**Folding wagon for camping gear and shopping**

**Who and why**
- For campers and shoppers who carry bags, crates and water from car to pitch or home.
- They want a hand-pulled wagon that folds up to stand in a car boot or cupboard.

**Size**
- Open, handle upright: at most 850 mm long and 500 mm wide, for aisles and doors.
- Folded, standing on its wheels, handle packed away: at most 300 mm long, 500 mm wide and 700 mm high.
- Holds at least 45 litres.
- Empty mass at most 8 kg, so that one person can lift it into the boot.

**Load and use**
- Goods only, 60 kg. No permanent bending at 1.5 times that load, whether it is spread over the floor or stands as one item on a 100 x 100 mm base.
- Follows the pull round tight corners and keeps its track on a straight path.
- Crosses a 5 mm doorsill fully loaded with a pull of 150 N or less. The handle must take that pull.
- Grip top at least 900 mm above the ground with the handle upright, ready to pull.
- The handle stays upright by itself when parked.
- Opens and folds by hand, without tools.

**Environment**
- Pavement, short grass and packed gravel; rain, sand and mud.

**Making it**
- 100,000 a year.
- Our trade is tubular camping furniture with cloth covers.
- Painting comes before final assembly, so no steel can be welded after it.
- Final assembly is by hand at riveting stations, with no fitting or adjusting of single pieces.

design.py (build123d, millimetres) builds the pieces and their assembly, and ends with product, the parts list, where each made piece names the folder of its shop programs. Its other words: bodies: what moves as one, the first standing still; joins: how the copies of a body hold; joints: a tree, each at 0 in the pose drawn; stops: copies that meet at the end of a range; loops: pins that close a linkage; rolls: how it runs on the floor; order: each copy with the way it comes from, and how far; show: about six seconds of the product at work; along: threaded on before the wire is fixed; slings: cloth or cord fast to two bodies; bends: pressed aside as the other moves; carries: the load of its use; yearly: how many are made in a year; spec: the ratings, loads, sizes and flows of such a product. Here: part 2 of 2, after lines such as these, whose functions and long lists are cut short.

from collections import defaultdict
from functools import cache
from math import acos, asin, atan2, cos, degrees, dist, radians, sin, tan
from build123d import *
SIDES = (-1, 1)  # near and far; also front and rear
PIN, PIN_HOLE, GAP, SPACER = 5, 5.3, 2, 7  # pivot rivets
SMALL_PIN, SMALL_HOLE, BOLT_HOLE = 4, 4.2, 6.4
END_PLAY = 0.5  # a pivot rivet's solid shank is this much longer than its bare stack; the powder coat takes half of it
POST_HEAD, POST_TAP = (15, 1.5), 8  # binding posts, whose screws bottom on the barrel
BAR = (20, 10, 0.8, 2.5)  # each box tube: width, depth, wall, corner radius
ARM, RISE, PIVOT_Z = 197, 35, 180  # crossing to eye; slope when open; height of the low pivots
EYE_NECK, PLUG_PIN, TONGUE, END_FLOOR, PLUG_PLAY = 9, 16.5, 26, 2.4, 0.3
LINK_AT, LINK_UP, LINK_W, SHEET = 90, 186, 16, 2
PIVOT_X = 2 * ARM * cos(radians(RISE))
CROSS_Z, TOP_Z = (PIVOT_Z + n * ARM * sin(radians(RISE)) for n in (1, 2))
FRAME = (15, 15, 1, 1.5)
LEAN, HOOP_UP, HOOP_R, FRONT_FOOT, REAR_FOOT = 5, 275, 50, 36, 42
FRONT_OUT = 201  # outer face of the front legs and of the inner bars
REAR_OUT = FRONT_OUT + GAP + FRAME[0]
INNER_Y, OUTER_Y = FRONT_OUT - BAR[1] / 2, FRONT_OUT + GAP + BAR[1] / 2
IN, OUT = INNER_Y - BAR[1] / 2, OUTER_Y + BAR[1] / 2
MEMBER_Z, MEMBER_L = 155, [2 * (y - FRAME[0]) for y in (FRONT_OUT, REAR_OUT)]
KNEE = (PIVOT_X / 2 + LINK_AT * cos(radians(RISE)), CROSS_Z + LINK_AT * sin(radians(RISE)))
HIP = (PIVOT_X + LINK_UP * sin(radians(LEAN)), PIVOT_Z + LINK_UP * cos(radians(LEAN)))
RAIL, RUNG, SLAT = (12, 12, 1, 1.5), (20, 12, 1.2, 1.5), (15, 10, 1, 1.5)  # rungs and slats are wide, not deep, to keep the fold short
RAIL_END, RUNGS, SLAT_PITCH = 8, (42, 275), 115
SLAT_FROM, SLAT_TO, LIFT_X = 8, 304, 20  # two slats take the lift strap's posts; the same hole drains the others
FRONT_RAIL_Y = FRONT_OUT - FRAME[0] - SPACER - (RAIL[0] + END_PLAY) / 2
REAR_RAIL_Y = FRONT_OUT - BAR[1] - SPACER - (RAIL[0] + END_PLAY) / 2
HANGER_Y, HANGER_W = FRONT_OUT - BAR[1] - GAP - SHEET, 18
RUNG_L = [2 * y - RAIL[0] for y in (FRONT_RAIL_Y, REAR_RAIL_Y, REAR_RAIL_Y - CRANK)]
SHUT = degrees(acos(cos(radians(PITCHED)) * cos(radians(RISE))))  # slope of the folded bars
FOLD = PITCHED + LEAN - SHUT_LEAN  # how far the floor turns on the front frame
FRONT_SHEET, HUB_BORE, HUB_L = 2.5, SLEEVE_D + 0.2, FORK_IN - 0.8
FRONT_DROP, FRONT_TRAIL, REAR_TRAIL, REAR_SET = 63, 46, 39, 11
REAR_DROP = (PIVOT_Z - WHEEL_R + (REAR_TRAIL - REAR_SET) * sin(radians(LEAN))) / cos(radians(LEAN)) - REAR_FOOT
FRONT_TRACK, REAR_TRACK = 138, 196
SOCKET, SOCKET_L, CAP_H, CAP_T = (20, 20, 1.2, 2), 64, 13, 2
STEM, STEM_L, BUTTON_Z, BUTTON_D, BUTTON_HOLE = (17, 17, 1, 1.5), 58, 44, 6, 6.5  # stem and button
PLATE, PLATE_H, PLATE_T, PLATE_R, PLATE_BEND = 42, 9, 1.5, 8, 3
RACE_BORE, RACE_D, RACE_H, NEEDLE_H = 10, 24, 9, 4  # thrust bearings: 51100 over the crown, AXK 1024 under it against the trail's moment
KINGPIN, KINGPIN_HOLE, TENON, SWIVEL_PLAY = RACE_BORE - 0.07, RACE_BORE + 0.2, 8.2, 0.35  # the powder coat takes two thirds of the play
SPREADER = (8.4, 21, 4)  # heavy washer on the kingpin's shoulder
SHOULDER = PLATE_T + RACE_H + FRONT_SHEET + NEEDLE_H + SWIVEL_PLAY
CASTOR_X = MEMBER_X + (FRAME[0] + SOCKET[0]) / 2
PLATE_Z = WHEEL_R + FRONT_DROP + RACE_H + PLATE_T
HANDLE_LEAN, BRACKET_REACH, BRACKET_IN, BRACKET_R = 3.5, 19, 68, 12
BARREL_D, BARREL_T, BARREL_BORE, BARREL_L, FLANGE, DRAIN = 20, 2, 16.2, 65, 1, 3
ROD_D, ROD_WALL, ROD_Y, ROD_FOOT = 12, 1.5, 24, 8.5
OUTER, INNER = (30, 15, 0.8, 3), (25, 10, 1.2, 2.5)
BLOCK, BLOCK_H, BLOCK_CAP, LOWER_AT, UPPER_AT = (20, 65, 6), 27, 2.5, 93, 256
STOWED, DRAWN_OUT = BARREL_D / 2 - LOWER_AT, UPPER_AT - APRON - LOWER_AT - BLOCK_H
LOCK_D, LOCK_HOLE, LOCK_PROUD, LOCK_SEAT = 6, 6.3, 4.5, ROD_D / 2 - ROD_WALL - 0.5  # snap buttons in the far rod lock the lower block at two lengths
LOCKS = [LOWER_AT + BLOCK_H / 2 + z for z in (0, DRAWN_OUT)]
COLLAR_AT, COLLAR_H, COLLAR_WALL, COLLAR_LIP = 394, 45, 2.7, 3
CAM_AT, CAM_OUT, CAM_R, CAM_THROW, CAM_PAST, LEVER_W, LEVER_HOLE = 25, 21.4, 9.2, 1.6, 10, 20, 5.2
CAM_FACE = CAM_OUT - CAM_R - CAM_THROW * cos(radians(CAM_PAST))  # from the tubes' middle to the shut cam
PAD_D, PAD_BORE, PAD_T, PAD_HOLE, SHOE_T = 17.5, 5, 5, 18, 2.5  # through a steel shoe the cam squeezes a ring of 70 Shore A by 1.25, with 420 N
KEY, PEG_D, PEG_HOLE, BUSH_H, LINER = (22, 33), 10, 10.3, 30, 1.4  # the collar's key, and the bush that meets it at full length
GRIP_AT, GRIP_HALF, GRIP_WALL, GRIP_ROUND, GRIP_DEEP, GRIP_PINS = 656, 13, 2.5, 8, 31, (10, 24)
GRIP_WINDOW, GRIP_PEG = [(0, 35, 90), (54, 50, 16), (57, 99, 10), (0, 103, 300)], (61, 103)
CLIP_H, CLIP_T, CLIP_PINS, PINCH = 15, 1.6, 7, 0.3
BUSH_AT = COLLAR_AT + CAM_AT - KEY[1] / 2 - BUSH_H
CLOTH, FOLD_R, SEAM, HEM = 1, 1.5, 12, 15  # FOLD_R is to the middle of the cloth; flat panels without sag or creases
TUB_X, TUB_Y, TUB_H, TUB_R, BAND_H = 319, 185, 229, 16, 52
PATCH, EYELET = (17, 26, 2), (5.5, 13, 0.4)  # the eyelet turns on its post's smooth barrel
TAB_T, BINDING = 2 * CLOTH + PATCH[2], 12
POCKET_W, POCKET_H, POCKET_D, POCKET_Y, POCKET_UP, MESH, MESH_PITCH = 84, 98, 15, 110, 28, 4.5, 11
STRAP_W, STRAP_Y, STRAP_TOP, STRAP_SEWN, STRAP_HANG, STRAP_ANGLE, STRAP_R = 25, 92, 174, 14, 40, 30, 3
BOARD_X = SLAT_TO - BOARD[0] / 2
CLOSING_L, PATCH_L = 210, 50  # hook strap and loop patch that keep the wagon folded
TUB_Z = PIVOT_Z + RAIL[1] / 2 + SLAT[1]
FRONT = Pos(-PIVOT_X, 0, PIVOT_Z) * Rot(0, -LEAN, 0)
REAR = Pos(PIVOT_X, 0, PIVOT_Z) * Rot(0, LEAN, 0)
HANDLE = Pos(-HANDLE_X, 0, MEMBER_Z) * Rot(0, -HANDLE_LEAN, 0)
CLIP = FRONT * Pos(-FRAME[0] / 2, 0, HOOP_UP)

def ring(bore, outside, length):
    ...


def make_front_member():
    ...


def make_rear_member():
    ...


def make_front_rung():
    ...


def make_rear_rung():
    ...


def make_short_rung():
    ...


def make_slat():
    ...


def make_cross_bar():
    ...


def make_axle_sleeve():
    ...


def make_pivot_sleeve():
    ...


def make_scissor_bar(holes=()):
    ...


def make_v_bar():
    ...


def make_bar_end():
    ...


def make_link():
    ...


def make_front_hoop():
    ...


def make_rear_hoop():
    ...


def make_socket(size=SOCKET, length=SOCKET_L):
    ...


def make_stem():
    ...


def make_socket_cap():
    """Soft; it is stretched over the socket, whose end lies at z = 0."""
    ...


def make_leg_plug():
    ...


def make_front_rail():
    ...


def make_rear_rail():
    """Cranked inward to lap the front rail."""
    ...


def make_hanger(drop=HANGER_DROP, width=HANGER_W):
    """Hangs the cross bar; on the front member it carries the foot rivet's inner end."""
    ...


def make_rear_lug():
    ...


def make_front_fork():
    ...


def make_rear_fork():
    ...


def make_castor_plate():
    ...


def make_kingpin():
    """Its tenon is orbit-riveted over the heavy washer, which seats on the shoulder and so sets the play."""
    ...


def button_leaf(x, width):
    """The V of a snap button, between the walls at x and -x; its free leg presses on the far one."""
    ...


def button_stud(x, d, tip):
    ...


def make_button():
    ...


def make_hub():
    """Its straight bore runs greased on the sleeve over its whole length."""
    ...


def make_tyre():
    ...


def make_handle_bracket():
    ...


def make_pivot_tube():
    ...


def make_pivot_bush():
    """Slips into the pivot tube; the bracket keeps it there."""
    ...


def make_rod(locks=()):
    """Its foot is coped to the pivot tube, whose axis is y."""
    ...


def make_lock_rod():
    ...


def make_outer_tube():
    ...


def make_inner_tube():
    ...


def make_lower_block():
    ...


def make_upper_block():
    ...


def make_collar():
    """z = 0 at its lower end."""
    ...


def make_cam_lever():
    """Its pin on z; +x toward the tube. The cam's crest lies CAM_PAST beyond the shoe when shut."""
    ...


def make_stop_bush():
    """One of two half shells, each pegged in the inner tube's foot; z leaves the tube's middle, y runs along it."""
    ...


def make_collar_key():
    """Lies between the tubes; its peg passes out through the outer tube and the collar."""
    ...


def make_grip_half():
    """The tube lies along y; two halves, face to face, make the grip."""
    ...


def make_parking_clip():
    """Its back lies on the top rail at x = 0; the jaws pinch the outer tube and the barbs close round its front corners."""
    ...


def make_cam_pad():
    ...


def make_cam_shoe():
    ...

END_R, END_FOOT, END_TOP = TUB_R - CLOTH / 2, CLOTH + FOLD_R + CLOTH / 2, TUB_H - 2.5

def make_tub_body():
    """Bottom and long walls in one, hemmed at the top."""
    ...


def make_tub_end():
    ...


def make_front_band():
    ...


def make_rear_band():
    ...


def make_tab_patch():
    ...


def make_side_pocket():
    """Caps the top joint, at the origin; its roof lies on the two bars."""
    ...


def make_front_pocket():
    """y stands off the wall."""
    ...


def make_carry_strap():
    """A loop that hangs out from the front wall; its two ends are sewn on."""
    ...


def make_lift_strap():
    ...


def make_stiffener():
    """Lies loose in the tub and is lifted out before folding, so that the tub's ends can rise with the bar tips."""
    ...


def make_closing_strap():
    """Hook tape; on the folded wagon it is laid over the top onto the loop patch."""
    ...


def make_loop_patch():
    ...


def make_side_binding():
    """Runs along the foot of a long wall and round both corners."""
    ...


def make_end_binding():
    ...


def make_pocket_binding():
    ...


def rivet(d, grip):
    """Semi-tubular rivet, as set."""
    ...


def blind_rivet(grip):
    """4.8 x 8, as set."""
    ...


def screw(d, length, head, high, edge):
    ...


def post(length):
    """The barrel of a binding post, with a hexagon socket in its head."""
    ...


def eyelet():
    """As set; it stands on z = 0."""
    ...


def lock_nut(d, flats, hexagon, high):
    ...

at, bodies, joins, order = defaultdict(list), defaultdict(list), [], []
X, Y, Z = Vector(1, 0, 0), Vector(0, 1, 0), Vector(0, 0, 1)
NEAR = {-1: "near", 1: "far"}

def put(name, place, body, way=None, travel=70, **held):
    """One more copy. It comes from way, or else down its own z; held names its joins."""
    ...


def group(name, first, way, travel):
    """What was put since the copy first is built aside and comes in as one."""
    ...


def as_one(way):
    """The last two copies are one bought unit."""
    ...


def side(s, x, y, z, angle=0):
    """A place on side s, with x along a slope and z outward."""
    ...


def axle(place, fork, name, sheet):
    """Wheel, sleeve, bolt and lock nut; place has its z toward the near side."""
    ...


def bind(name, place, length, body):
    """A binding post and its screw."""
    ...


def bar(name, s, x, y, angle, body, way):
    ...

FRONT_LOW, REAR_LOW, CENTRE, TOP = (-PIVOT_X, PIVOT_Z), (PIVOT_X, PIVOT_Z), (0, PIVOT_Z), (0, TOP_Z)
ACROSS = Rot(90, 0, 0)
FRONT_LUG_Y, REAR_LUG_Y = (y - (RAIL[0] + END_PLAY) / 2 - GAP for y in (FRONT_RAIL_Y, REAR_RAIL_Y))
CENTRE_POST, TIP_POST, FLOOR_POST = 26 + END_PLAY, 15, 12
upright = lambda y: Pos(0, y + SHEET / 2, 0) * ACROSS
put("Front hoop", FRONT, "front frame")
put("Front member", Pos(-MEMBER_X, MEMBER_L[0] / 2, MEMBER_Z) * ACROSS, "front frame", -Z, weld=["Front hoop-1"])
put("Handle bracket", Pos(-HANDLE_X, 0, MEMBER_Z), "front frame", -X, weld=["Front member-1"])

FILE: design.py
for s in SIDES:
    put("Socket", Pos(-CASTOR_X, s * FRONT_TRACK, PLATE_Z), "front frame", -X, weld=["Front member-1"])
    put("Hanger", Pos(-PIVOT_X, 0, PIVOT_Z) * upright(s * (FRONT_LUG_Y - SHEET / 2)), "front frame", Z, weld=["Front member-1"])
put("Rear hoop", REAR, "rear frame")
put("Rear member", REAR * Pos(0, MEMBER_L[1] / 2, FRAME[1] / 2 - REAR_FOOT) * ACROSS, "rear frame", -Z, weld=["Rear hoop-1"])

REAR_FORKS = [REAR * Pos(REAR_SET, s * REAR_TRACK, -REAR_FOOT) * Rot(0, 0, 180) for s in SIDES]
for place in REAR_FORKS:
    put("Rear fork", place, "rear frame", -Z, weld=["Rear hoop-1", "Rear member-1"])
for s in SIDES:
    put("Rear lug", REAR * upright(s * (REAR_LUG_Y - SHEET / 2)), "rear frame", Z, weld=["Rear member-1"])
group("rear frame", "Rear hoop-1", X, 100)
put("Cross bar", Pos(0, HANGER_Y, PIVOT_Z - RAIL[1]) * ACROSS, "cross bar")
for s in SIDES:
    put("Hanger", Pos(0, 0, PIVOT_Z) * upright(s * (HANGER_Y + SHEET / 2)), "cross bar", s * Y, weld=["Cross bar-1"])
group("cross bar", "Cross bar-1", -Z, 70)

# Scissor sides, from the inner layer outward
for s in SIDES:
    front_a, front_v, rear_a, rear_v, front_link, rear_link = (f"{NEAR[s]} {n}" for n in ("front bar", "front V", "rear bar", "rear V", "front link", "rear link"))
    front_x, rear_x, front_hip, front_knee = (-PIVOT_X / 2, CROSS_Z), (PIVOT_X / 2, CROSS_Z), (-HIP[0], HIP[1]), (-KNEE[0], KNEE[1])
    on = lambda point, y: side(s, point[0], y, point[1])
    put("Nylon washer", on(CENTRE, IN - GAP), front_v)
    bar("V bar", s, -PIVOT_X / 2, INNER_Y, 180 - RISE, front_v, s * Y)
    put("Nylon washer", on(REAR_LOW, FRONT_OUT), "rear frame", -X)
    bar("Scissor bar", s, PIVOT_X / 2, INNER_Y, 180 - RISE, rear_a, Z)
    for point, body in ((FRONT_LOW, "front frame"), (front_hip, "front frame"), (front_x, front_v), (front_knee, front_v), (rear_x, rear_a), (TOP, rear_a), (CENTRE, front_v)):
        put("Nylon washer", on(point, FRONT_OUT), body)
    bar("Scissor bar", s, -PIVOT_X / 2, OUTER_Y, RISE, front_a, s * Y)
    bar("V bar", s, PIVOT_X / 2, OUTER_Y, RISE, rear_v, s * Y)
    put("Nylon washer", on(HIP, REAR_OUT), rear_link)
    put("Spacer", on(KNEE, OUT), rear_v)
    slope = degrees(atan2(HIP[1] - KNEE[1], HIP[0] - KNEE[0]))
    for e, y, body in ((-1, FRONT_OUT, front_link), (1, REAR_OUT, rear_link)):
        put("Link", side(s, e * (HIP[0] + KNEE[0]) / 2, y + GAP, (HIP[1] + KNEE[1]) / 2, e * slope), body)
    for name, point, y, body in (("Bar", front_x, OUT, front_v), ("Bar", rear_x, OUT, rear_a), ("Bar", TOP, OUT, rear_a),
                                 ("Short", front_knee, FRONT_OUT + GAP + SHEET, front_v), ("Link", front_hip, FRONT_OUT + GAP + SHEET, "front frame"),
                                 ("Link", KNEE, REAR_OUT + GAP + SHEET, rear_v), ("Link", HIP, REAR_OUT + GAP + SHEET, rear_link)):
        put(name + " rivet", on(point, y), body)
    bind("Centre post", on(CENTRE, OUT), CENTRE_POST, front_v)

# Floor halves, MIG welded and riveted together aside; each foot rivet is carried on both sides of its rail
rails = [put("Front rail", Pos(RAIL_END, s * FRONT_RAIL_Y, PIVOT_Z) * Rot(0, -90, 0), "front floor", s * Y) for s in SIDES]
for e, body, kinds in ((-1, "front floor", (0, 0)), (1, "rear floor", (2, 1))):
    if e > 0:
        rails = [put("Rear rail", Pos(0, s * REAR_RAIL_Y, PIVOT_Z) * Rot(90 + 90 * s, 0, 0), body, s * Y) for s in SIDES]
    rungs = [put(("Front", "Rear", "Short")[k] + " rung", Pos(e * x, RUNG_L[k] / 2, PIVOT_Z) * ACROSS, body, Z, weld=rails) for k, x in zip(kinds, RUNGS)]
    for y in (-SLAT_PITCH, 0, SLAT_PITCH):
        put("Slat", Pos(e * SLAT_FROM, y, TUB_Z - SLAT[1] / 2) * Rot(0, 90 * e, 0) * Rot(0, 0, 90), body, Z, weld=rungs)
group("rear floor", "Rear rail-1", Z, 70)
for s in SIDES:
    put("Nylon washer", side(s, 0, FRONT_RAIL_Y - RAIL[0] / 2 - GAP, PIVOT_Z), "front floor", Z)
    put("Floor rivet", side(s, 0, FRONT_RAIL_Y + RAIL[0] / 2, PIVOT_Z), "front floor")
group("floor", "Front rail-1", Z, 320)
for s in SIDES:
    for e, lug, out, body in ((-1, FRONT_LUG_Y, OUT, "front frame"), (1, REAR_LUG_Y, REAR_OUT, "rear frame")):
        put("Nylon washer", side(s, e * PIVOT_X, lug, PIVOT_Z), body, e * X)
        put("Spacer", side(s, e * PIVOT_X, lug + GAP + RAIL[0] + END_PLAY, PIVOT_Z), body, e * X)
        put("Foot rivet", side(s, e * PIVOT_X, out, PIVOT_Z), body)

# Castors and rear wheels
for k, s in enumerate(SIDES):
    top, fork, socket = Pos(-CASTOR_X, s * FRONT_TRACK, PLATE_Z), NEAR[s] + " fork", f"Socket-{k + 1}"
    crown = top * Pos(0, 0, -PLATE_T - RACE_H)
    put("Socket cap", top * Pos(0, 0, SOCKET_L), "front frame", press=[socket])
    put("Leg plug", FRONT * Pos(0, s * (FRONT_OUT - FRAME[0] / 2), -FRONT_FOOT), "front frame", Plane(FRONT).z_dir * -1, press=["Front hoop-1"])
    plate = put("Castor plate", top, "front frame")
    put("Stem", top, "front frame", weld=[plate])  # projection welded, so that no bead lifts the socket
    put("Upper race", crown * Pos(0, 0, RACE_H / 2), "front frame", -Z)
    put("Lower race", crown, fork, -Z)
    as_one({"from": -Z, "travel": 70})
    put("Front fork", crown, fork, -Z)
    put("Crown race", crown * Pos(0, 0, -FRONT_SHEET - SWIVEL_PLAY - NEEDLE_H / 2), fork, -Z)
    put("Pin race", top * Pos(0, 0, -SHOULDER), "front frame", -Z)
    as_one({"from": -Z, "travel": 70})
    washer = put("Heavy washer", top * Pos(0, 0, -SHOULDER - SPREADER[2]), "front frame", -Z)
    put("Kingpin", top, "front frame", stake=[washer])
    put("Snap button", top * Pos(0, 0, BUTTON_Z - (BUTTON_HOLE - BUTTON_D) / 2), "front frame", snap=[socket])
    axle(crown * Pos(FRONT_TRAIL, 0, -FRONT_DROP) * ACROSS, fork, NEAR[s] + " front wheel", FRONT_SHEET)
    group(NEAR[s] + " castor", plate, -Z, 100)
    axle(REAR_FORKS[k] * Pos(REAR_TRAIL, 0, -REAR_DROP) * Rot(-90, 0, 0), "rear frame", NEAR[s] + " rear wheel", SHEET)

# Handle
ALONG, AHEAD = Plane(HANDLE).z_dir, Plane(HANDLE).x_dir * -1
BUTTONS, PRESS = ("lower button", "upper button"), LOCK_PROUD + 0.1
up = lambda z, x=0, y=0: HANDLE * Pos(x, y, z)
FLAT, FORWARD, BACKWARD = Rot(0, 0, 90), Rot(0, -90, 0), Rot(0, 90, 0)
put("Parking clip", CLIP, "front frame", -X)
for s in SIDES:
    put("Clip rivet", CLIP * Pos(-CLIP_T, s * CLIP_PINS, 0) * FORWARD, "front frame", stake=["Parking clip-1", "Front hoop-1"])
put("Pivot tube", HANDLE, "handle")
for s, name in zip(SIDES, ("Rod", "Lock rod")):
    put(name, up(0, y=s * ROD_Y), "handle", weld=["Pivot tube-1"])
for s in SIDES:
    put("Pivot bush", HANDLE * Rot(-90 * s, 0, 0) * Pos(0, 0, BARREL_L / 2), "handle")
put("Pivot sleeve", HANDLE * ACROSS * Pos(0, 0, -BRACKET_IN / 2), "front frame", travel=100)
put("Lower block", up(LOWER_AT), "outer stage", travel=220)
for z, body in zip(LOCKS, BUTTONS):
    put("Lock spring", up(z, y=ROD_Y) * FLAT, "handle", snap=["Lock rod-1"])
    put("Lock button", up(z, y=ROD_Y) * FLAT, body)
    as_one({"path": [Y * -(PRESS + ROD_WALL), ALONG * 220]})
put("Upper block", up(UPPER_AT), "handle")
for s in SIDES:
    put("Block rivet", up(UPPER_AT + BLOCK_H / 2, -BLOCK[0] / 2, s * ROD_Y) * FORWARD, "handle")
put("Outer tube", up(LOWER_AT) * FLAT, "outer stage")
put("Collar", up(COLLAR_AT), "outer stage")
put("Collar key", up(COLLAR_AT + CAM_AT, OUTER[1] / 2 - OUTER[2]) * BACKWARD * FLAT, "outer stage")
order[-1] = {"put": ["Collar key-1"], "path": [AHEAD * 6, ALONG * COLLAR_H]}
put("Inner tube", up(BUSH_AT) * FLAT, "inner stage")
for turn in (FORWARD, BACKWARD):
    put("Stop bush", up(BUSH_AT + BUSH_H / 2) * turn * FLAT, "inner stage")
group("inner stage", "Inner tube-1", ALONG * -1, 620)
group("outer stage", "Outer tube-1", ALONG, 220)
put("Block rivet", up(LOWER_AT + BLOCK_H / 2, -BLOCK[0] / 2) * FORWARD, "outer stage")
put("Cam pad", up(COLLAR_AT + CAM_AT, PINCH - INNER[1] / 2) * FORWARD, "outer stage")  # drawn at its free thickness, into tube and shoe
put("Cam shoe", up(COLLAR_AT + CAM_AT, SHOE_T - CAM_FACE) * FORWARD, "outer stage", glue=["Cam pad-1"])
CAM = up(COLLAR_AT + CAM_AT, -CAM_OUT) * ACROSS
put("Cam lever", CAM, "lever", AHEAD)
put("Lever rivet", CAM * Pos(0, 0, LEVER_W / 2 + 3.4), "outer stage")

put("Grip half", up(GRIP_AT) * ACROSS * Rot(0, 90, 0), "inner stage")
put("Grip half", up(GRIP_AT) * ACROSS * Rot(0, -90, 0), "inner stage", weld=["Grip half-1"])  # ultrasonic shear joint; a contoured horn bears beside the seam
for z in GRIP_PINS:
    put("Grip rivet", up(GRIP_AT + z, -GRIP_HALF) * FORWARD, "inner stage")
group("handle", "Pivot tube-1", AHEAD, 100)
put("Handle bolt", HANDLE * ACROSS * Pos(0, 0, BRACKET_IN / 2 + SHEET), "front frame", travel=82)
put("Lock nut", HANDLE * Rot(-90, 0, 0) * Pos(0, 0, BRACKET_IN / 2 + SHEET), "front frame")

# Tub: sewn aside, then hung on the top joints and held by posts at the bar tips and beside the floor's hinge.
TUB = Pos(0, 0, TUB_Z)
wall = lambda y, z: TUB * Pos(-TUB_X, y, z) * Rot(0, 0, 90)
TIPS = [(side(s, e * PIVOT_X, y + BAR[1] / 2, TOP_Z), s, end) for s in SIDES for e, y, end in ((-1, INNER_Y, "front"), (1, OUTER_Y, "rear"))]
put("Tub body", TUB, "front floor")
for e, end in zip(SIDES, ("Front", "Rear")):
    body, place = end.lower() + " tub", TUB * Rot(0, 0, 90 - 90 * e)
    panel = put("Tub end", place, body, e * X, sew=["Tub body-1"])
    put(end + " band", place, body, e * X, sew=[panel])
    put("End binding", place * Pos(TUB_X, 0, END_FOOT + BINDING / 2) * BACKWARD * FLAT, body, sew=[panel])
for tip, s, end in TIPS:
    put("Tab patch", tip * Pos(0, 0, -BAR[1] - EYELET[2] - CLOTH - PATCH[2]), end + " tub", Z, sew=[end.title() + " band-1"])
    put("Eyelet", tip * Pos(0, 0, -BAR[1] - TAB_T - 2 * EYELET[2]), end + " tub", crimp=[end.title() + " band-1"])
put("Lift strap", TUB * Pos(-LIFT_X, 0, CLOTH) * FLAT, "front floor", travel=250, sew=["Tub body-1"])
put("Carry strap", wall(0, STRAP_TOP - STRAP_SEWN) * Pos(0, CLOTH / 2, 0), "front tub", -X, sew=["Tub end-1"])
for s in SIDES:
    place = wall(s * POCKET_Y, POCKET_UP)
    pocket = put("Front pocket", place, "front tub", -X, sew=["Tub end-1"])
    put("Pocket binding", place * Pos(0, POCKET_D + CLOTH / 2, POCKET_H - BINDING / 2) * Rot(-90, 0, 0), "front tub", sew=[pocket])
    put("Side pocket", Pos(0, s * TUB_Y, TOP_Z) * Rot(0, 0, 90 + 90 * s) * ACROSS, "front floor", sew=["Tub body-1"])
    put("Side binding", TUB * Pos(0, 0, END_FOOT) * Rot(0, 0, 90 - 90 * s), "front floor", s * Y, sew=["Tub body-1", "Tub end-1", "Tub end-2"])
put("Closing strap", TUB * Pos(CLOTH - TUB_X, 0, END_TOP - CLOSING_L / 2) * BACKWARD, "front tub", sew=["Tub end-1"])
put("Loop patch", TUB * Pos(TUB_X + CLOTH, 0, END_TOP - BAND_H / 2) * BACKWARD, "rear tub", sew=["Rear band-1"])
group("tub", "Tub body-1", Z, 300)
for s in SIDES:  # through strap, bottom and slat: the strap's pull lifts the floor
    bind("Floor post", TUB * Pos(-LIFT_X, s * SLAT_PITCH, 2 * CLOTH), FLOOR_POST, "front floor")
for tip, s, end in TIPS:
    bind("Tip post", tip, TIP_POST, f"{NEAR[s]} {end} V")
for e, end in zip(SIDES, ("front", "rear")):
    put("Stiffener", TUB * Rot(0, 0, 90 - 90 * e) * Pos(BOARD_X, 0, CLOTH), end + " board", travel=250)


def copies(name, piece):
    return [place * piece for place in at[name]]

if __name__ == "__main__":
    assembly = Compound(children=[
        *copies("Front hoop", make_front_hoop()),  # Front hoop
        *copies("Rear hoop", make_rear_hoop()),  # Rear hoop
        *copies("Front member", make_front_member()),  # Front member
        *copies("Rear member", make_rear_member()),  # Rear member
        *copies("Handle bracket", make_handle_bracket()),  # Handle bracket
        *copies("Socket", make_socket()),  # Socket
        *copies("Rear fork", make_rear_fork()),  # Rear fork
        *copies("Front rail", make_front_rail()),  # Front rail
        *copies("Rear rail", make_rear_rail()),  # Rear rail
        *copies("Front rung", make_front_rung()),  # Front rung
        *copies("Rear rung", make_rear_rung()),  # Rear rung
        *copies("Short rung", make_short_rung()),  # Short rung
        *copies("Slat", make_slat()),  # Slat
        *copies("Cross bar", make_cross_bar()),  # Cross bar
        *copies("Hanger", make_hanger()),  # Hanger
        *copies("Rear lug", make_rear_lug()),  # Rear lug
        *copies("Scissor bar", make_scissor_bar()),  # Scissor bar
        *copies("V bar", make_v_bar()),  # V bar
        *copies("Bar end", make_bar_end()),  # Bar end
        *copies("Link", make_link()),  # Link
        *copies("Socket cap", make_socket_cap()),  # Socket cap
        *copies("Castor plate", make_castor_plate()),  # Castor plate
        *copies("Stem", make_stem()),  # Stem
        *copies("Front fork", make_front_fork()),  # Front fork
        *copies("Hub", make_hub()),  # Hub
        *copies("Tyre", make_tyre()),  # Tyre
        *copies("Axle sleeve", make_axle_sleeve()),  # Axle sleeve
        *copies("Parking clip", make_parking_clip()),  # Parking clip
        *copies("Pivot tube", make_pivot_tube()),  # Pivot tube
        *copies("Rod", make_rod()),  # Rod
        *copies("Lock rod", make_lock_rod()),  # Lock rod
        *copies("Pivot sleeve", make_pivot_sleeve()),  # Pivot sleeve
        *copies("Lower block", make_lower_block()),  # Lower block
        *copies("Upper block", make_upper_block()),  # Upper block
        *copies("Outer tube", make_outer_tube()),  # Outer tube
        *copies("Inner tube", make_inner_tube()),  # Inner tube
        *copies("Stop bush", make_stop_bush()),  # Stop bush
        *copies("Collar", make_collar()),  # Collar
        *copies("Collar key", make_collar_key()),  # Collar key
        *copies("Cam pad", make_cam_pad()),  # Cam pad
        *copies("Cam shoe", make_cam_shoe()),  # Cam shoe
        *copies("Cam lever", make_cam_lever()),  # Cam lever
        *copies("Grip half", make_grip_half()),  # Grip half
        *copies("Tub body", make_tub_body()),  # Tub body
        *copies("Tub end", make_tub_end()),  # Tub end
        *copies("Carry strap", make_carry_strap()),  # Carry strap
        *copies("Closing strap", make_closing_strap()),  # Closing strap
        *copies("Loop patch", make_loop_patch()),  # Loop patch
        *copies("Lift strap", make_lift_strap()),  # Lift strap
        *copies("Front pocket", make_front_pocket()),  # Front pocket
        *copies("Side pocket", make_side_pocket()),  # Side pocket
        *copies("Stiffener", make_stiffener()),  # Stiffener
        *copies("Front band", make_front_band()),  # Front band
        *copies("Rear band", make_rear_band()),  # Rear band
        *copies("Tab patch", make_tab_patch()),  # Tab patch
        *copies("Side binding", make_side_binding()),  # Side binding
        *copies("End binding", make_end_binding()),  # End binding
        *copies("Pocket binding", make_pocket_binding()),  # Pocket binding
        *copies("Nylon washer", ring(5.3, 12, GAP)),  # Nylon washer
        *copies("Spacer", ring(5.3, 12, SPACER)),  # Spacer
        *copies("Foot rivet", rivet(PIN, 50 + 2 * END_PLAY)),  # Foot rivet
        *copies("Floor rivet", rivet(PIN, 26 + END_PLAY)),  # Floor rivet
        *copies("Bar rivet", rivet(PIN, 22 + END_PLAY)),  # Bar rivet
        *copies("Link rivet", rivet(PIN, 19 + END_PLAY)),  # Link rivet
        *copies("Short rivet", rivet(PIN, 14 + END_PLAY)),  # Short rivet
        *copies("Bar end rivet", blind_rivet(BAR[2] + END_FLOOR)),  # Bar end rivet
        *copies("Clip rivet", blind_rivet(CLIP_T + FRAME[2])),  # Clip rivet
        *copies("Block rivet", rivet(SMALL_PIN, BLOCK[0])),  # Block rivet
        *copies("Lever rivet", rivet(PIN, LEVER_W + 6.8)),  # Lever rivet
        *copies("Grip rivet", rivet(SMALL_PIN, 2 * GRIP_HALF)),  # Grip rivet
        *copies("Kingpin", make_kingpin()),  # Kingpin
        *copies("Heavy washer", ring(*SPREADER)),  # Heavy washer
        *copies("Upper race", ring(RACE_BORE, RACE_D, RACE_H / 2)),  # Upper race
        *copies("Lower race", ring(RACE_BORE + 1, RACE_D, RACE_H / 2)),  # Lower race
        *copies("Crown race", ring(RACE_BORE + 0.1, RACE_D, NEEDLE_H / 2)),  # Crown race
        *copies("Pin race", ring(RACE_BORE, RACE_D, NEEDLE_H / 2)),  # Pin race
        *copies("Snap button", make_button()),  # Snap button
        *copies("Lock spring", button_leaf(LOCK_SEAT, 4)),  # Lock spring
        *copies("Lock button", button_stud(LOCK_SEAT, LOCK_D, ROD_D / 2 + LOCK_PROUD)),  # Lock button
        *copies("Leg plug", make_leg_plug()),  # Leg plug
        *copies("Pivot bush", make_pivot_bush()),  # Pivot bush
        *copies("Axle bolt", screw(6, 50, 10.5, 3.3, 2.8)),  # Axle bolt
        *copies("Handle bolt", screw(6, 80, 10, 6, 0.6)),  # Handle bolt
        *copies("Lock nut", lock_nut(6, 10, 5.2, 7)),  # Lock nut
        *copies("Centre post", post(CENTRE_POST)),  # Centre post
        *copies("Tip post", post(TIP_POST)),  # Tip post
        *copies("Floor post", post(FLOOR_POST)),  # Floor post
        *copies("Post screw", screw(4, 6, 10, 1.8, 1)),  # Post screw
        *copies("Eyelet", eyelet()),  # Eyelet
    ])


def made(material, finish, *names, **more):
    return {n: {"folder": n.lower().replace(" ", "_"), "material": material, "finish": finish, **more} for n in names}


def bought(what, finish="zinc steel", material="steel", **more):
    return {"bought": what, "finish": finish, "material": material, **more}


def hinge(name, on, moves, point, y=0, **more):
    return {"name": name, "type": "hinge", "on": on, "moves": moves, "at": [point[0], y, point[1]], "axis": [0, -1, 0], **more}


def xz(place):
    return place.position.X, place.position.Z


COAT, BLACK = "#1c1c1f paint", "#232326 plastic"
TUCK = {"front tub": SHUT - RISE, "rear tub": RISE - SHUT}
PRESSED, BOARDS_OUT = dict.fromkeys(BUTTONS, PRESS), 680
joints = [hinge("fold", "front frame", "front floor", FRONT_LOW, range=[0, FOLD], lifted=True, after=TUCK),
          hinge("floor joint", "front floor", "rear floor", CENTRE),
          hinge("rear floor pivot", "rear floor", "rear frame", REAR_LOW)]
loops = []
for k, s in enumerate(SIDES):
    n, y = NEAR[s], s * FRONT_OUT
    for e, end in zip(SIDES, ("front", "rear")):
        a, v, link = (f"{n} {end} {part}" for part in ("bar", "V", "link"))
        joints += [hinge(a, end + " frame", a, (e * PIVOT_X, PIVOT_Z), y), hinge(v, a, v, (e * PIVOT_X / 2, CROSS_Z), y), hinge(link, v, link, (e * KNEE[0], KNEE[1]), y)]
        loops.append({"between": [link, end + " frame"], "at": [e * HIP[0], y, HIP[1]], "axis": Y})
    loops += [{"between": [f"{n} front {part}", f"{n} rear {part}"], "at": [0, y, z], "axis": Y} for part, z in (("bar", TOP_Z), ("V", PIVOT_Z))]
    joints += [{"name": n + " swivel", "type": "hinge", "on": "front frame", "moves": n + " fork", "at": [-CASTOR_X, s * FRONT_TRACK, PLATE_Z - PLATE_T - RACE_H / 2], "axis": Z},
               hinge(n + " front wheel", n + " fork", n + " front wheel", xz(at["Hub"][2 * k]), s * FRONT_TRACK),
               hinge(n + " rear wheel", "rear frame", n + " rear wheel", xz(at["Hub"][2 * k + 1]), s * REAR_TRACK)]
joints += [hinge("cross bar", "near front V", "cross bar", CENTRE, -IN, after={"fold": 40, **TUCK}),
           hinge("front tub", "near front V", "front tub", (-PIVOT_X, TOP_Z), -IN, slack=True),
           hinge("rear tub", "near rear V", "rear tub", (PIVOT_X, TOP_Z), BAR[1] - OUT, slack=True),
           hinge("tow", "front frame", "handle", xz(HANDLE), range=[0, 95], holds_by=["Parking clip-1", "Outer tube-1"]),
           {"name": "outer slide", "type": "slide", "on": "handle", "moves": "outer stage", "at": up(UPPER_AT).position, "axis": ALONG,
            "range": [STOWED, DRAWN_OUT], "holds_by": ["Lock button-1", "Lower block-1"], "after": {"tow": 20, **PRESSED}},
           hinge("lever", "outer stage", "lever", xz(CAM), range=[-192, 0], holds_by=["Cam lever-1", "Cam shoe-1"]),  # the pad presses the shoe on the cam, past centre
           {"name": "inner slide", "type": "slide", "on": "outer stage", "moves": "inner stage", "at": up(COLLAR_AT + COLLAR_H).position, "axis": ALONG,
            "range": [COLLAR_AT + COLLAR_H - GRIP_AT, 0], "holds_by": ["Cam pad-1", "Inner tube-1"], "after": {"lever": -100}}]
joints += [{"name": name, "type": "slide", "on": "handle", "moves": name, "at": up(z, y=ROD_Y).position, "axis": -Y, "range": [0, PRESS]} for z, name in zip(LOCKS, BUTTONS)]

# The boards lie loose on the floor; they are lifted clear, and stay put while the wagon folds
joints += [{"name": end + " board", "type": "slide", "on": "front frame", "moves": end + " board", "at": [e * BOARD_X, 0, TUB_Z], "axis": Z, "range": [0, BOARDS_OUT], "loose": True}
           for e, end in zip(SIDES, ("front", "rear"))]
CLOTHS = ("Tub body", "Tub end", "Front band", "Rear band", "Carry strap", "Lift strap", "Closing strap", "Loop patch", "Front pocket", "Side pocket",
          "Tab patch", "Side binding", "End binding", "Pocket binding")
PLEATED = {"Tub body-1": ("rear floor",), **{f"Side pocket-{k + 1}": (n + " front V",) for k, n in enumerate(NEAR.values())}}

product = {
    "name": "Folding wagon",
    "yearly": 100000,
    "pieces": {
        **made("mild steel S235", COAT, "Front hoop", "Rear hoop", "Front member", "Rear member", "Socket", "Stem", "Front rail", "Rear rail",
               "Cross bar", "Scissor bar", "V bar", "Pivot tube", "Rod", "Lock rod", "Outer tube", "Inner tube"),
        **made("steel DC01", COAT, "Handle bracket", "Rear fork", "Castor plate", "Hanger", "Rear lug", "Link"),
        **made("structural steel S355", COAT, "Front fork", "Front rung", "Rear rung", "Short rung", "Slat"),
        **made("steel DC01", "zinc steel", "Cam shoe"),
        **made("cold-heading steel C10C", "zinc steel", "Kingpin", set=True),
        **made("mild steel S235", "zinc steel", "Axle sleeve", "Pivot sleeve"),
        **made("PA6-GF30", BLACK, "Bar end", "Lower block", "Upper block", "Collar"),
        **made("PA6-GF30", "#f5862a plastic", "Cam lever"),
        **made("PP", BLACK, "Grip half", "Stiffener"),
        **made("PP", "#f2f2f5 plastic", "Hub"),
        **made("TPE", "black rubber", "Tyre", "Socket cap"),
        **made("acetal (POM)", BLACK, "Stop bush", "Collar key"),
        **made("acetal (POM)", BLACK, "Parking clip", flexible=True),
        **made("rubber EPDM", "black rubber", "Cam pad"),
        **made("fabric", "#2b2a2e fabric", *CLOTHS),
        **{n + " rivet": bought("semi-tubular rivet " + size, set=True) for n, size in (
            ("Foot", "5x55"), ("Floor", "5x30"), ("Bar", "5x26"), ("Link", "5x23"), ("Short", "5x18"), ("Block", "4x23"), ("Lever", "5x30"), ("Grip", "4x29"))},
        **{n + " rivet": bought("blind rivet 4.8x8", set=True) for n in ("Bar end", "Clip")},
        "Heavy washer": bought("heavy washer DIN 7349 M8"),
        "Nylon washer": bought("nylon washer 5.3x12x2", BLACK, "PA6"),
        "Spacer": bought("nylon spacer 5.3x12x7", BLACK, "PA6"),
        "Upper race": bought("thrust ball bearing 51100, greased", "steel"),
        "Lower race": bought("thrust ball bearing 51100, greased", "steel"),
        **{n + " race": bought("needle thrust bearing AXK 1024 with AS washers, greased", "steel") for n in ("Crown", "Pin")},
        "Lock spring": bought("narrow V snap button clip 6 mm", material="spring steel", flexible=True),
        "Lock button": bought("narrow V snap button clip 6 mm"),

        "Snap button": bought("V snap button clip 6 mm", material="spring steel", flexible=True),
        "Leg plug": bought("ribbed tube plug 15x15", BLACK, "LDPE"),
        "Pivot bush": bought("flanged nylon bush 10x16x6", BLACK, "PA6"),
        "Axle bolt": {"bought": "ISO7380 M6x50", "finish": "zinc steel"},
        "Handle bolt": {"bought": "ISO4762 M6x80", "finish": "zinc steel"},
        "Lock nut": {"bought": "ISO7040 M6"},
        **{n + " post": bought(f"binding post M4, barrel 5x{length}", finish, threads=[{"male": False, "d": 4, "pitch": 0.7, "from": [0, 0, -length], "to": [0, 0, POST_TAP - length]}])
           for n, length, finish in (("Centre", CENTRE_POST, "zinc steel"), ("Tip", TIP_POST, "black zinc flake"), ("Floor", FLOOR_POST, "black zinc flake"))},
        "Post screw": bought("binding screw M4x6, thread lock", threads=[{"male": True, "d": 4, "pitch": 0.7, "from": [0, 0, 0], "to": [0, 0, -6]}]),
        "Eyelet": bought("eyelet with washer 5.5x13", "black zinc flake", set=True)},
    "bodies": bodies,
    "joins": joins,
    "joints": joints,
    "loops": loops,
    "stops": [{"joint": "fold", "at": 0, "between": ["Front rail-1", "Cross bar-1"]},
              {"joint": "fold", "at": FOLD, "between": ["Front rung-1", "Short rung-1"]},
              {"joint": "outer slide", "at": STOWED, "between": ["Lower block-1", "Pivot tube-1"]},
              {"joint": "outer slide", "at": DRAWN_OUT, "between": ["Lower block-1", "Upper block-1"]},
              {"joint": "inner slide", "at": 0, "between": ["Stop bush-2", "Collar key-1"]}],
    "slings": [*[[cloth, "front tub", "rear tub"] for cloth in ("Tub body-1", "Side binding-1", "Side binding-2")],
               *[[f"Side pocket-{k + 1}", n + " front bar", n + " rear bar"] for k, n in enumerate(NEAR.values())]],  # a pocket only caps its two bars
    "bends": [["Parking clip-1", "Outer tube-1"], *[[f"Lock spring-{k}", f"Lock button-{k}"] for k in (1, 2)], *[["Tub body-1", f"Post screw-{k}"] for k in (5, 7)],
              *[[cloth, copy] for cloth, movers in PLEATED.items() for body in movers for copy in bodies[body]]],
    "rolls": {"along": [-1, 0, 0], "wheels": [[w, f"Tyre-{k + 1}"] for k, w in enumerate(f"{n} {end} wheel" for n in NEAR.values() for end in ("front", "rear"))]},
    "order": order,
    "carries": [{"on": ["Stiffener-1", "Stiffener-2"], "newtons": 600}],
    "spec": {"size": [760, 450, 930], "grams": 7700, "use": "outdoor",
             "loads": [{"on": "Grip half-1", "newtons": 150, "way": ALONG, "at": up(GRIP_AT + GRIP_WINDOW[-1][1]).position}]},
    "show": [{"move": {"tow": 45}, "seconds": 0.7}, {"move": {"roll": 300}, "seconds": 1}, {"move": PRESSED, "seconds": 0.1}, {"move": {"outer slide": STOWED}, "seconds": 0.4},
             {"move": dict.fromkeys(BUTTONS, 0), "seconds": 0.1}, {"move": {"lever": -100}, "seconds": 0.3}, {"move": {"inner slide": -200}, "seconds": 0.5}, {"move": {"lever": 0}, "seconds": 0.3},
             {"move": {"tow": 0}, "seconds": 0.5}, {"move": {"front board": BOARDS_OUT, "rear board": BOARDS_OUT}, "seconds": 0.6}, {"move": {"fold": FOLD, **TUCK}, "seconds": 1.8}],
}
